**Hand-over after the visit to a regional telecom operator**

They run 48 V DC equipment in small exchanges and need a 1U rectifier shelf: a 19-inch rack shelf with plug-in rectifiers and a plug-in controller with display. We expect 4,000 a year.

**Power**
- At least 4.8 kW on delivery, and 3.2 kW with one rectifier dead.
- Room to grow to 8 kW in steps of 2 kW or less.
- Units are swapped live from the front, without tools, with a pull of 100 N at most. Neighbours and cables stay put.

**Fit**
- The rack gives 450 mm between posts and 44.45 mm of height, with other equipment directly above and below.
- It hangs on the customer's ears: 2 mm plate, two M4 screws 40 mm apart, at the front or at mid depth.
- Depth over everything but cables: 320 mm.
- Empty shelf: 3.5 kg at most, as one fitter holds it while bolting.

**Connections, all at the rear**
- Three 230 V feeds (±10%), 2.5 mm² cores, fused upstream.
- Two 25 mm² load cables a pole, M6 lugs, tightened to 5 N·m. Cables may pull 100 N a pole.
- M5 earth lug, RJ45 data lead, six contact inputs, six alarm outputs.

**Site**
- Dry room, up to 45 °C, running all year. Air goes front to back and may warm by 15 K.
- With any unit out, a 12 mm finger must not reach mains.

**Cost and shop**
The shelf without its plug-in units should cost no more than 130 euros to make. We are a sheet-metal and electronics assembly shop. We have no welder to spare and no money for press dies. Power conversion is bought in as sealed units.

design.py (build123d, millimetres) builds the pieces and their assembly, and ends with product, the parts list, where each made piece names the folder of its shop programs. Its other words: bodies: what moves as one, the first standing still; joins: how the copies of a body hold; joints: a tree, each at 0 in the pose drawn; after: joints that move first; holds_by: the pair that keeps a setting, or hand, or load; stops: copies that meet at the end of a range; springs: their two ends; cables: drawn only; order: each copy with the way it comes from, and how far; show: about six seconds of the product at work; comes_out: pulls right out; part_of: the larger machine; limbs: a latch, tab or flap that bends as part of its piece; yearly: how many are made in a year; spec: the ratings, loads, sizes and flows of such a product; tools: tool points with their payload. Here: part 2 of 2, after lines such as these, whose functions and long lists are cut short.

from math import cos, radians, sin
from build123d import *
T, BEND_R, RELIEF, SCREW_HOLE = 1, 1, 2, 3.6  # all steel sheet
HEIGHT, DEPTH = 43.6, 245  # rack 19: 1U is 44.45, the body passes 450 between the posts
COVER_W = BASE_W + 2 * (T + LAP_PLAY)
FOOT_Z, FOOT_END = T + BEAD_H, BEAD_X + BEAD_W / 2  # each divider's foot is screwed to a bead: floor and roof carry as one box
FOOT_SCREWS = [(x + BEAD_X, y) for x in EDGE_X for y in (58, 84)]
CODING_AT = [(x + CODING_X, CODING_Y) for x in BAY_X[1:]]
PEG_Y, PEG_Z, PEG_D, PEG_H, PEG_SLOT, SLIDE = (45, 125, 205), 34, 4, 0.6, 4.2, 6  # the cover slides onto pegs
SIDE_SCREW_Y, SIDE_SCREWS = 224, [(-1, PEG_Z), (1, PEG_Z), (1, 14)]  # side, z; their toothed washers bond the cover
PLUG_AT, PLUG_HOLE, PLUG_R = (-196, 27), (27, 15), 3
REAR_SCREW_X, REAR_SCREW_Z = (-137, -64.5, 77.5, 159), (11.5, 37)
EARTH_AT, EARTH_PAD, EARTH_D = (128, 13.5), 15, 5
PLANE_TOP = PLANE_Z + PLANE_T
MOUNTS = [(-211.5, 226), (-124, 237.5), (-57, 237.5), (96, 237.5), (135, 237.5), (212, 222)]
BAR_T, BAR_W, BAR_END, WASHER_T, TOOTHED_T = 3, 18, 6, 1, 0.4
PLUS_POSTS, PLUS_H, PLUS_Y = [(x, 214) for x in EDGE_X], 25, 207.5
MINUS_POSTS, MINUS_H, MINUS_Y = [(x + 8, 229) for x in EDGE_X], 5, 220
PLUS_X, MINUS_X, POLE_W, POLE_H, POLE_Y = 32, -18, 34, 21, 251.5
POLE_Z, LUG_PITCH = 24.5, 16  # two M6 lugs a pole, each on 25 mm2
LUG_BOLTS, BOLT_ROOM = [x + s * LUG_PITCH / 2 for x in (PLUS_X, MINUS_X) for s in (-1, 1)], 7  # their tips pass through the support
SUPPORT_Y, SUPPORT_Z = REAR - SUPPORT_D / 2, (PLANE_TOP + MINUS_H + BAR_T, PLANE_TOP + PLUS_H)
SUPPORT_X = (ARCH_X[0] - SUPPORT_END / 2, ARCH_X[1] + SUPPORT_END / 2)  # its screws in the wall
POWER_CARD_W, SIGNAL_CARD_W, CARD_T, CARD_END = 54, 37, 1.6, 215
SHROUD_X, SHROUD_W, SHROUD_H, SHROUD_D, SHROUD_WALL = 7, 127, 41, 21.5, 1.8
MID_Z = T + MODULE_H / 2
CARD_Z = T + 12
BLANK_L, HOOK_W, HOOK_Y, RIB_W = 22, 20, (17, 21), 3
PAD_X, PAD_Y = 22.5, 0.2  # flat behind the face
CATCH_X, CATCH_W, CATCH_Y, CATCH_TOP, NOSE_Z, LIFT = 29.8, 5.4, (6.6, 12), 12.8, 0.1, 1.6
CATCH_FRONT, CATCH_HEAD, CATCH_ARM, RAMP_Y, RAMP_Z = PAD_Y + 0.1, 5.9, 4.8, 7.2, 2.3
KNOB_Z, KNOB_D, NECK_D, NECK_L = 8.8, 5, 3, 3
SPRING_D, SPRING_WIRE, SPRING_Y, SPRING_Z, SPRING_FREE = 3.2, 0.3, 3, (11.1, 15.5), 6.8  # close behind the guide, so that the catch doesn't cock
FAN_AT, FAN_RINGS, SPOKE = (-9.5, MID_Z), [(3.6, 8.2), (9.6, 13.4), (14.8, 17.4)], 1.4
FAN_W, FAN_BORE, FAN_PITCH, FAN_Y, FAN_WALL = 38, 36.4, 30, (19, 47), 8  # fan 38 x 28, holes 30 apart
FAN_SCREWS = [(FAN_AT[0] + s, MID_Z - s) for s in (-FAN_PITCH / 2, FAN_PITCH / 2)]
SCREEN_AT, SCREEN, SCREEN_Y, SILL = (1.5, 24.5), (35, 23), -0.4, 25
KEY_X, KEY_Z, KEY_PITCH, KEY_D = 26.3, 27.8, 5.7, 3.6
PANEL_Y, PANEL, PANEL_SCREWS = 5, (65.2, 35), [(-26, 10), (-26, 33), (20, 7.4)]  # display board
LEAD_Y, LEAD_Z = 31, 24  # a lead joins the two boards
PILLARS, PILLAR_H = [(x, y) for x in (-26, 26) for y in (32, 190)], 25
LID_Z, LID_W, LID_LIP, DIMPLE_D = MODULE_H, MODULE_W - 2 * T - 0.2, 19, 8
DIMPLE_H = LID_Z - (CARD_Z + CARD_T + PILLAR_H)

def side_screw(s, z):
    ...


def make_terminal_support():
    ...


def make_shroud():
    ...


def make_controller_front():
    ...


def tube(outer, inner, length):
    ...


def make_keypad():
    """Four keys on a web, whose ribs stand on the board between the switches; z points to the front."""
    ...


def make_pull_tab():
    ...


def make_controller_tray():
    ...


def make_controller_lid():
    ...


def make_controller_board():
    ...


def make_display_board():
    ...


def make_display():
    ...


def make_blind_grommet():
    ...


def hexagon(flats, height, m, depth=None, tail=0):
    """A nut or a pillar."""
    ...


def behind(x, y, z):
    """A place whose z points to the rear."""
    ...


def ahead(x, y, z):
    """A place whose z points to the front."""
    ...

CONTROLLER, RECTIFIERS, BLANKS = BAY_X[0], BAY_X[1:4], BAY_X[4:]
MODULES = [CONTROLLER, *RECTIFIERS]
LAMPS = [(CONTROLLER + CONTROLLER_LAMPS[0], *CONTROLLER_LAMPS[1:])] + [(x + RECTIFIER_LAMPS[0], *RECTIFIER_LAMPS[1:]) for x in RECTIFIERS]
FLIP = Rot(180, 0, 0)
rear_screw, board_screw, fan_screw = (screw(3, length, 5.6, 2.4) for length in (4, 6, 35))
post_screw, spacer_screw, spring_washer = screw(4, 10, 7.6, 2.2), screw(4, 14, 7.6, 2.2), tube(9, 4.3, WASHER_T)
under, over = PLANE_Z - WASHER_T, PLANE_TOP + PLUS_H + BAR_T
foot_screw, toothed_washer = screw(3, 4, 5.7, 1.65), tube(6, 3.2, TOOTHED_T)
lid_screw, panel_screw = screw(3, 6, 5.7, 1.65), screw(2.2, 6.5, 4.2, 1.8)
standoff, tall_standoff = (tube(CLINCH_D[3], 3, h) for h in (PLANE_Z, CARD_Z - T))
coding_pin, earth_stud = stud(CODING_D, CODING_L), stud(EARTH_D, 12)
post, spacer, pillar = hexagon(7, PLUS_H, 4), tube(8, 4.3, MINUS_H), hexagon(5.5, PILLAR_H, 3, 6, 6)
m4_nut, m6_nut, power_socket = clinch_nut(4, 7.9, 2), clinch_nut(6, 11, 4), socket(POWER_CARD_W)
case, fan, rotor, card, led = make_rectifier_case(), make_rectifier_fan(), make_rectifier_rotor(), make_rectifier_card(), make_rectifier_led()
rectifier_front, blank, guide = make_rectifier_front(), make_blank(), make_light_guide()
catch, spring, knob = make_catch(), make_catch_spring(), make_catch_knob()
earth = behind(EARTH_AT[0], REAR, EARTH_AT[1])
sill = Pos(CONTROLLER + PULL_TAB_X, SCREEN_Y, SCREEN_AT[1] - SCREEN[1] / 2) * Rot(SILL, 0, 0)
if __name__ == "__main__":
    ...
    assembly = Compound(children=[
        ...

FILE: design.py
        *[Pos(x, y, PLANE_TOP) * spacer for x, y in MINUS_POSTS],  # Minus spacer
        *[Pos(x, y, PLANE_TOP + MINUS_H + BAR_T) * m4_nut for x, y in MINUS_POSTS],  # Bar nut
        *[Pos(x, y, under) * FLIP * spacer_screw for x, y in MINUS_POSTS],  # Spacer screw
        *[ahead(x, POLE_Y - BAR_T, POLE_Z) * m6_nut for x in LUG_BOLTS],  # Terminal nut
        make_terminal_support(),  # Terminal support-1

        Pos(MINUS_X, SUPPORT_Y, SUPPORT_Z[0] - BAR_T) * FLIP * post_screw,  # Support screw-1
        Pos(PLUS_X, SUPPORT_Y, over) * post_screw,  # Support screw-2
        behind(SUPPORT_X[0], DEPTH, POLE_Z) * post_screw,  # Support screw-3
        behind(SUPPORT_X[1], DEPTH, POLE_Z) * post_screw,  # Support screw-4
        *[Pos(x, y, HEIGHT) * FLIP * coding_pin for x, y in CODING_AT],  # Coding pin
        *[behind(x, DEPTH, z) * rear_screw for x in REAR_SCREW_X for z in REAR_SCREW_Z],  # Rear screw
        *[side_screw(s, z) * toothed_washer for s, z in SIDE_SCREWS],  # Bonding washer
        *[side_screw(s, z) * Pos(0, 0, TOOTHED_T) * rear_screw for s, z in SIDE_SCREWS],  # Side screw
        *[Pos(x, y, FOOT_Z - T) * FLIP * foot_screw for x, y in FOOT_SCREWS],  # Foot screw
        earth * earth_stud,  # Earth stud-1
        earth * Pos(0, 0, T) * tube(15, 5.3, 1),  # Earth washer-1
        earth * Pos(0, 0, T + 1) * tube(10, 5.3, 1),  # Toothed washer-1
        earth * Pos(0, 0, T + 2) * hexagon(8, 4.7, EARTH_D),  # Earth nut-1
        behind(PLUG_AT[0], DEPTH, PLUG_AT[1]) * make_blind_grommet(),  # Blind grommet-1
        behind(SHROUD_X, DEPTH, HEIGHT / 2) * make_shroud(),  # Shroud-1
        Pos(CONTROLLER, 0) * make_controller_front(),  # Controller front-1
        Pos(CONTROLLER, 0) * make_controller_tray(),  # Controller tray-1
        Pos(CONTROLLER, 0) * make_controller_lid(),  # Controller lid-1
        Pos(CONTROLLER, 0, CARD_Z) * make_controller_board(),  # Controller board-1
        *[Pos(CONTROLLER + x, y, T) * tall_standoff for x, y in PILLARS],  # Tray standoff
        *[Pos(CONTROLLER + x, y, CARD_Z + CARD_T) * pillar for x, y in PILLARS],  # Pillar
        *[Pos(CONTROLLER + x, y, LID_Z + T - DIMPLE_H) * lid_screw for x, y in PILLARS],  # Lid screw
        ahead(CONTROLLER, PANEL_Y + CARD_T, 0) * make_display_board(),  # Display board-1
        ahead(CONTROLLER + SCREEN_AT[0], PANEL_Y, SCREEN_AT[1]) * make_display(),  # Display-1
        *[behind(CONTROLLER + x, PANEL_Y + CARD_T, z) * panel_screw for x, z in PANEL_SCREWS],  # Display screw
        ahead(CONTROLLER + KEY_X, PAD_Y, KEY_Z) * make_keypad(),  # Keypad-1
        sill * make_pull_tab(),  # Pull tab-1
        *[Pos(x, 0) * rectifier_front for x in RECTIFIERS],  # Rectifier front
        *[Pos(x, 0) * case for x in RECTIFIERS],  # Rectifier case
        *[ahead(x + FAN_AT[0], FAN_Y[1], FAN_AT[1]) * fan for x in RECTIFIERS],  # Fan frame
        *[ahead(x + FAN_AT[0], FAN_Y[1], FAN_AT[1]) * rotor for x in RECTIFIERS],  # Fan rotor
        *[ahead(x + u, FAN_Y[0], z) * fan_screw for x in RECTIFIERS for u, z in FAN_SCREWS],  # Fan screw
        *[Pos(x, 0, CARD_Z) * card for x in RECTIFIERS],  # Rectifier card
        *[ahead(x, y + PANEL_Y - PAD_Y, z) * led for x, y, z in LAMPS[1:]],  # Rectifier LED
        *[ahead(*place) * guide for place in LAMPS],  # Light guide
        *[Pos(x + CATCH_X, 0) * catch for x in MODULES],  # Catch
        *[Pos(x + CATCH_X, SPRING_Y, SPRING_Z[0]) * spring for x in MODULES],  # Catch spring
        *[ahead(x + CATCH_X, CATCH_FRONT, KNOB_Z) * knob for x in MODULES],  # Catch knob
        *[Pos(x, 0) * blank for x in BLANKS],  # Blank
    ])


def copies(name, count, first=1):
    return [f"{name}-{k}" for k in range(first, first + count)]


def made(name, material, finish, **more):
    return {name: {"folder": name.lower().replace(" ", "_"), "material": material, "finish": finish, **more}}


def bought(name, material, finish, grams, **more):
    return {"bought": name, "material": material, "finish": finish, "grams": grams, **more}


def thread(male, d, pitch, start, end):
    return {"male": male, "d": d, "pitch": pitch, "from": [0, 0, start], "to": [0, 0, end]}


def put(names, way, travel):
    return {"put": names if isinstance(names, list) else [names], "from": way, "travel": travel}


STEEL, BLACK = ("galvanised steel DX51D", "zinc steel"), ("PC-ABS V0", "black plastic")
CONVERTER = "sealed rectifier power supply, 230 V in, 54 V 33.3 A out, loss 85 W, 71.4 x 41.3 x 205"
FAN = "fan 38 x 28 12 V 7 W 22 CFM 450 Pa"
X, Z, BELOW, FORE, AFT = [1, 0, 0], [0, 0, 1], [0, 0, -1], [0, -1, 0], [0, 1, 0]
NAMES = ["controller", "rectifier 1", "rectifier 2", "rectifier 3"]
FRONTS = ["Controller front-1", *copies("Rectifier front", 3)]
SOLDERED = ["Controller socket-1", *copies("Rectifier socket", 5), "Mains terminal-1", "Signal terminal-1", "Data jack-1"]
OUT = CARD_END + 15


def catch_steps(k):
    return [{"group": f"catch {k}", "steps": [{"put": [f"Catch-{k}"]}, put(f"Catch spring-{k}", Z, 15)]},
            put(f"@catch {k}", BELOW, 20), put(f"Catch knob-{k}", FORE, 12), put(f"Light guide-{k}", AFT, 25)]


product = {
    "name": "1U 48 V DC rectifier shelf",
    "yearly": 4000,

    "pieces": {
        **made("Base", *STEEL), **made("Cover", *STEEL), **made("Controller tray", *STEEL), **made("Controller lid", *STEEL),
        **made("Blank", *BLACK), **made("Rectifier front", *BLACK), **made("Controller front", *BLACK), **made("Shroud", *BLACK),
        **made("Plus bus bar", "copper", "tin"), **made("Minus bus bar", "copper", "tin"),
        **made("Terminal support", "phenolic laminate", "black plastic"),
        **made("Backplane", "FR4", "green plastic"), **made("Controller board", "FR4", "green plastic"), **made("Display board", "FR4", "green plastic"),
        **made("Insulating sheet", "PC V0", "black plastic"), **made("Pull tab", "PET", "#20c8a0 plastic", flexible=True),
        **made("Catch", "PA6-GF30", "black plastic"), **made("Catch spring", "stainless steel 304", "stainless steel"),
        **made("Light guide", "PC", "clear"), **made("Keypad", "silicone", "light grey rubber"),
        "Rectifier case": bought(CONVERTER, "aluminium", "#8c8a86 paint", 200, threads=[
            {"male": False, "d": 3, "pitch": 0.5, "from": [x, FAN_Y[1], z], "to": [x, FAN_Y[1] + FAN_WALL, z]} for x, z in FAN_SCREWS]),
        "Rectifier card": bought(CONVERTER, "FR4", "green plastic", 560),
        "Rectifier LED": bought(CONVERTER, "plastic", "green plastic", 1),
        "Fan frame": bought(FAN, "PBT", "black plastic", 28), "Fan rotor": bought(FAN, "PBT", "black plastic", 14),
        "Rectifier socket": bought("card-edge power socket, 250 V 16 A and 60 V 45 A, earth first", "PBT-GF30 V0", "black plastic", 16),
        "Controller socket": bought("card-edge socket 2 x 14, pitch 2.54", "PBT-GF30 V0", "black plastic", 8),
        "Mains terminal": bought("terminal block 6 poles, pitch 9.5, 4 mm2, 630 V 32 A", "PA6 V0", "dark grey plastic", 26),
        "Signal terminal": bought("two-level push-in terminal block 2 x 11 poles, pitch 2.54, 0.5 mm2", "PA6 V0", "green plastic", 22),
        "Data jack": bought("RJ45 jack 8P8C", "PBT-GF30 V0", "black plastic", 3),
        "Display": bought("colour display module 1.6 inch, I2C, 3.3 V 0.1 W", "glass", "#5a4032 plastic", 7),
        "Blind grommet": bought("blind grommet 27 x 15, for 1 mm sheet", "rubber EPDM", "black rubber", 2),
        "Catch knob": bought("shoulder screw 3 x 3, thread-forming 2.2 x 5", "stainless steel", "stainless steel", 0.5, threads=[thread(True, 2.2, -0.9, 0, -5)]),
        "Plus post": bought("hexagon standoff M4 x 25, female-female, brass", "brass", "tin", 6, threads=[thread(False, 4, 0.7, 0, PLUS_H)]),
        "Minus spacer": bought("round spacer M4 x 5, bore 4.3, outside 8, brass", "brass", "tin", 1.5),
        "Pillar": bought("male-female hexagon standoff M3 x 25 + 6, brass", "brass", "brass", 5.6, threads=[thread(True, 3, 0.5, 0, -6), thread(False, 3, 0.5, PILLAR_H, PILLAR_H - 6)]),
        "Spring washer": bought("conical spring washer DIN 6796 M4", "spring steel", "zinc steel", 0.4),  # pressed flat; it keeps a joint tight as the board settles
        "Earth washer": bought("large washer ISO7093 M5, 15 x 1", "steel", "zinc steel", 1.2),
        "Toothed washer": bought("toothed lock washer DIN 6798 A M5", "steel", "zinc steel", 0.4),
        "Bonding washer": bought("toothed lock washer DIN 6798 A M3", "steel", "zinc steel", 0.05),
        **{name: {"bought": size} for name, size in {
            "Floor standoff": "STANDOFF M3x6", "Tray standoff": "STANDOFF M3x12", "Bar nut": "CLINCH M4", "Terminal nut": "CLINCH M6",
            "Coding pin": "STUD M4x5", "Earth stud": "STUD M5x12", "Earth nut": "ISO4032 M5", "Backplane screw": "ISO7045 M3x6", "Rear screw": "ISO7045 M3x4", "Lid screw": "ISO7380 M3x6",
            "Side screw": "ISO7045 M3x4", "Foot screw": "ISO7380 M3x4", "Support screw": "ISO7380 M4x10",
            "Post screw": "ISO7380 M4x10", "Spacer screw": "ISO7380 M4x14", "Fan screw": "ISO7045 M3x35", "Display screw": "TAPPING 2.2x6.5"}.items()},  # fan screws have a locking patch
    },
    "bodies": {
        "shelf": ["Base-1"],
        "controller": [*[f"{n}-1" for n in ("Controller front", "Controller tray", "Controller lid", "Controller board", "Display board", "Display", "Keypad", "Pull tab", "Light guide", "Catch spring")],
                       *copies("Tray standoff", 4), *copies("Pillar", 4), *copies("Lid screw", 4), *copies("Display screw", 3)],
        **{NAMES[k]: [*[f"{n}-{k}" for n in ("Rectifier front", "Rectifier case", "Rectifier card", "Rectifier LED", "Fan frame")], f"Light guide-{k + 1}", f"Catch spring-{k + 1}",
                      *copies("Fan screw", 2, 2 * k - 1)] for k in (1, 2, 3)},
        **{f"fan {k}": [f"Fan rotor-{k}"] for k in (1, 2, 3)},
        **{f"catch {k}": [f"Catch-{k}", f"Catch knob-{k}"] for k in (1, 2, 3, 4)},
        **{f"blank {k}": [f"Blank-{k}"] for k in (1, 2)},
    },
    "joins": [  # every press is a clinch: the sheet flows into a knurl and an undercut
        *[[c, "Base-1", "press"] for c in [*copies("Floor standoff", 6), "Earth stud-1"]],
        *[[c, "Cover-1", "press"] for c in copies("Coding pin", 5)],
        *[[c, "Controller tray-1", "press"] for c in copies("Tray standoff", 4)],
        *[[c, "Plus bus bar-1", "press"] for c in copies("Terminal nut", 2)],
        *[[c, "Minus bus bar-1", "press"] for c in copies("Terminal nut", 2, 3) + copies("Bar nut", 5)],
        *[[c, "Backplane-1", "solder"] for c in SOLDERED],
        ["Display-1", "Display board-1", "solder"], ["Insulating sheet-1", "Base-1", "glue"], ["Pull tab-1", "Controller front-1", "glue"],
        ["Shroud-1", "Cover-1", "snap"], ["Blind grommet-1", "Cover-1", "snap"],
        ["Controller front-1", "Controller tray-1", "snap"], ["Controller front-1", "Controller lid-1", "snap"],
        *[[f"Rectifier front-{k}", f"Rectifier case-{k}", "snap"] for k in (1, 2, 3)],
    ],

    "joints": [
        *[{"name": f"pull {n}", "type": "slide", "on": "shelf", "moves": n, "at": [x, 0, MID_Z], "axis": FORE, "range": [0, OUT], "comes_out": True, "after": {f"lift {k}": LIFT},
           "holds_by": [f"Catch-{k}", "Base-1"]}  # the catch is lifted only to pull; going in, its ramp lifts it
          for k, (n, x) in enumerate(zip(NAMES, MODULES), 1)],
        *[{"name": f"lift {k}", "type": "slide", "on": n, "moves": f"catch {k}", "at": [x + CATCH_X, 0, KNOB_Z], "axis": Z, "range": [0, LIFT]}
          for k, (n, x) in enumerate(zip(NAMES, MODULES), 1)],
        *[{"name": f"spin {k}", "type": "hinge", "on": NAMES[k], "moves": f"fan {k}", "at": [x + FAN_AT[0], FAN_Y[1], FAN_AT[1]], "axis": AFT} for k, x in enumerate(RECTIFIERS, 1)],
        *[{"name": f"pull blank {k}", "type": "slide", "on": "shelf", "moves": f"blank {k}", "at": [x, 0, MID_Z], "axis": FORE, "range": [0, BLANK_L + 10], "comes_out": True, "holds_by": [f"Blank-{k}", "Base-1"],
           "after": {f"hook {k}": 4.5}}  # the hook's ramp lifts it by itself under a pull of about 25 N
          for k, x in enumerate(BLANKS, 1)],
    ],
    "limbs": [{"name": f"hook {k}", "of": f"Blank-{k}", "box": [[-HOOK_W / 2 - 0.5, 3, 0], [HOOK_W / 2 + 0.5, BLANK_L + 1, 4]], "at": [0, 3, 1.8], "axis": X, "range": [0, 4.5]} for k in (1, 2)],
    "stops": [
        *[{"joint": f"pull {n}", "at": 0, "between": [f, "Cover-1"]} for n, f in zip(NAMES, FRONTS)],
        *[{"joint": f"pull blank {k}", "at": 0, "between": [f"Blank-{k}", "Cover-1"]} for k in (1, 2)],
        *[{"joint": f"lift {k}", "at": at, "between": [f"Catch knob-{k}", f]} for k, f in enumerate(FRONTS, 1) for at in (0, LIFT)],
    ],
    "springs": [{"copy": f"Catch spring-{k}", "from": [f"catch {k}", [x + CATCH_X, SPRING_Y, SPRING_Z[0]]], "to": [n, [x + CATCH_X, SPRING_Y, SPRING_Z[1]]]}
                for k, (n, x) in enumerate(zip(NAMES, MODULES), 1)],
    "cables": [  # the display's lead has 60 of slack and is plugged before the front snaps on
        *[{"d": 0.9, "finish": "grey plastic", "through": [["controller", [CONTROLLER + x, PANEL_Y + CARD_T + 4, LEAD_Z], AFT], ["controller", [CONTROLLER + x, LEAD_Y, CARD_Z + CARD_T + 4], BELOW]]}
          for x in (-1.9, -0.6, 0.6, 1.9)],
        *[{"d": 1, "finish": f"{colour} plastic", "through": [[n, [x + FAN_AT[0] + dx, FAN_Y[1], MID_Z], AFT], [n, [x + FAN_AT[0] + dx, FAN_Y[1] + 14, CARD_Z + CARD_T], BELOW]]}
          for n, x in zip(NAMES[1:], RECTIFIERS) for dx, colour in ((4, "red"), (6, "black"))],
    ],
    "order": [
        {"put": ["Base-1"]}, put(copies("Floor standoff", 6), BELOW, 10), put("Earth stud-1", FORE, 20), put("Insulating sheet-1", Z, 50),
        {"group": "minus bar", "steps": [{"put": ["Minus bus bar-1"]}, put(copies("Bar nut", 5), Z, 5), put(copies("Terminal nut", 2, 3), FORE, 5),
                                         put("Terminal support-1", Z, 25), put("Support screw-1", BELOW, 15)]},
        {"group": "plus bar", "steps": [{"put": ["Plus bus bar-1"]}, put(copies("Terminal nut", 2), FORE, 5)]},
        {"group": "backplane", "steps": [
            {"put": ["Backplane-1"]}, put(SOLDERED, Z, 30), put(copies("Minus spacer", 5), Z, 20), put("@minus bar", Z, 40),
            put(copies("Spring washer", 10), BELOW, 5), put(copies("Spacer screw", 5), BELOW, 15), put(copies("Plus post", 5), Z, 30), put(copies("Post screw", 5), BELOW, 15),
            put("@plus bar", Z, 30), put(copies("Spring washer", 5, 11), Z, 5), put(copies("Post screw", 5, 6) + ["Support screw-2"], Z, 15)]},
        {"put": ["@backplane"], "path": [[0, -2, 0], [0, 0, 50]]}, put(copies("Bonding washer", 6), Z, 40), put(copies("Backplane screw", 6), Z, 40),
        {"group": "cover", "steps": [{"put": ["Cover-1"]}, put(copies("Coding pin", 5), Z, 10)]},
        {"put": ["@cover"], "path": [[0, SLIDE, 0], [0, 0, 60]]}, put(copies("Rear screw", 8) + copies("Support screw", 2, 3), AFT, 15), put(copies("Foot screw", 10), BELOW, 10),
        *[put(name, [s, 0, 0], 10) for k, (s, _) in enumerate(SIDE_SCREWS, 1) for name in (f"Bonding washer-{k + len(MOUNTS)}", f"Side screw-{k}")],
        put("Earth washer-1", AFT, 20), put("Toothed washer-1", AFT, 20), put("Earth nut-1", AFT, 20), put("Blind grommet-1", AFT, 10), put("Shroud-1", AFT, 25),
        {"group": "display", "steps": [{"put": ["Display board-1"]}, put("Display-1", FORE, 10)]},
        {"group": "controller front", "steps": [{"put": [FRONTS[0]]}, *catch_steps(1), put("Keypad-1", AFT, 25), put("@display", AFT, 25), put(copies("Display screw", 3), AFT, 20), put("Pull tab-1", [0, -1, 1], 10)]},
        {"group": "controller", "steps": [
            {"put": ["Controller tray-1"]}, put(copies("Tray standoff", 4), BELOW, 15), put("Controller board-1", Z, 35), put(copies("Pillar", 4), Z, 35),
            put("Controller lid-1", Z, 25), put(copies("Lid screw", 4), Z, 10), put("@controller front", FORE, 20)]},
        *[step for k in (1, 2, 3) for step in (
            {"group": f"front {k}", "steps": [{"put": [FRONTS[k]]}, *catch_steps(k + 1)]},
            {"group": NAMES[k], "steps": [{"put": [f"Rectifier {n}-{k}" for n in ("case", "card", "LED")]}, put([f"Fan frame-{k}", f"Fan rotor-{k}"], FORE, 50),
                                          put(copies("Fan screw", 2, 2 * k - 1), FORE, 60), put(f"@front {k}", FORE, 20)]})],
        *[put(f"@{n}", FORE, OUT) for n in NAMES], put("Blank-1", FORE, 30), put("Blank-2", FORE, 30),
    ],
    "show": [
        {"light": True, "move": {f"spin {k}": 720 for k in (1, 2, 3)}, "seconds": 1.5, "steady": True},
        {"move": {"lift 4": LIFT}, "seconds": 0.4}, {"move": {"pull rectifier 3": 170}, "seconds": 1.4},
        {"move": {"pull rectifier 3": 0}, "seconds": 1.3}, {"move": {"lift 4": 0}, "seconds": 0.3},
        {"light": True, "move": {f"spin {k}": 1440 for k in (1, 2, 3)}, "seconds": 1.3, "steady": True},
    ],
    "part_of": "19-inch telecom rack",
    "spec": {
        "size": [COVER_W + 2 * (TOOTHED_T + 2.4), None, HEIGHT], "volts": 230, "watts": 5400,  # over the side screws; output of the three rectifiers fitted
        "mates": [["Data jack-1", "RJ45 jack"], ["Earth stud-1", "M5"], ["Terminal nut-1", "M6"]],
        "swap": {"pull": FORE, "grip": "Rectifier front-3", "release": "lift 4", "tools": False},
        "air": {"in": FORE, "watts": 255, "rise": 15},
        "amps": {"Plus bus bar-1": 187.5, "Minus bus bar-1": 187.5, "Plus post-1": 37.5, "Minus spacer-1": 37.5},  # five rectifiers; the bars' strips carry 112.5 at most
    },
}
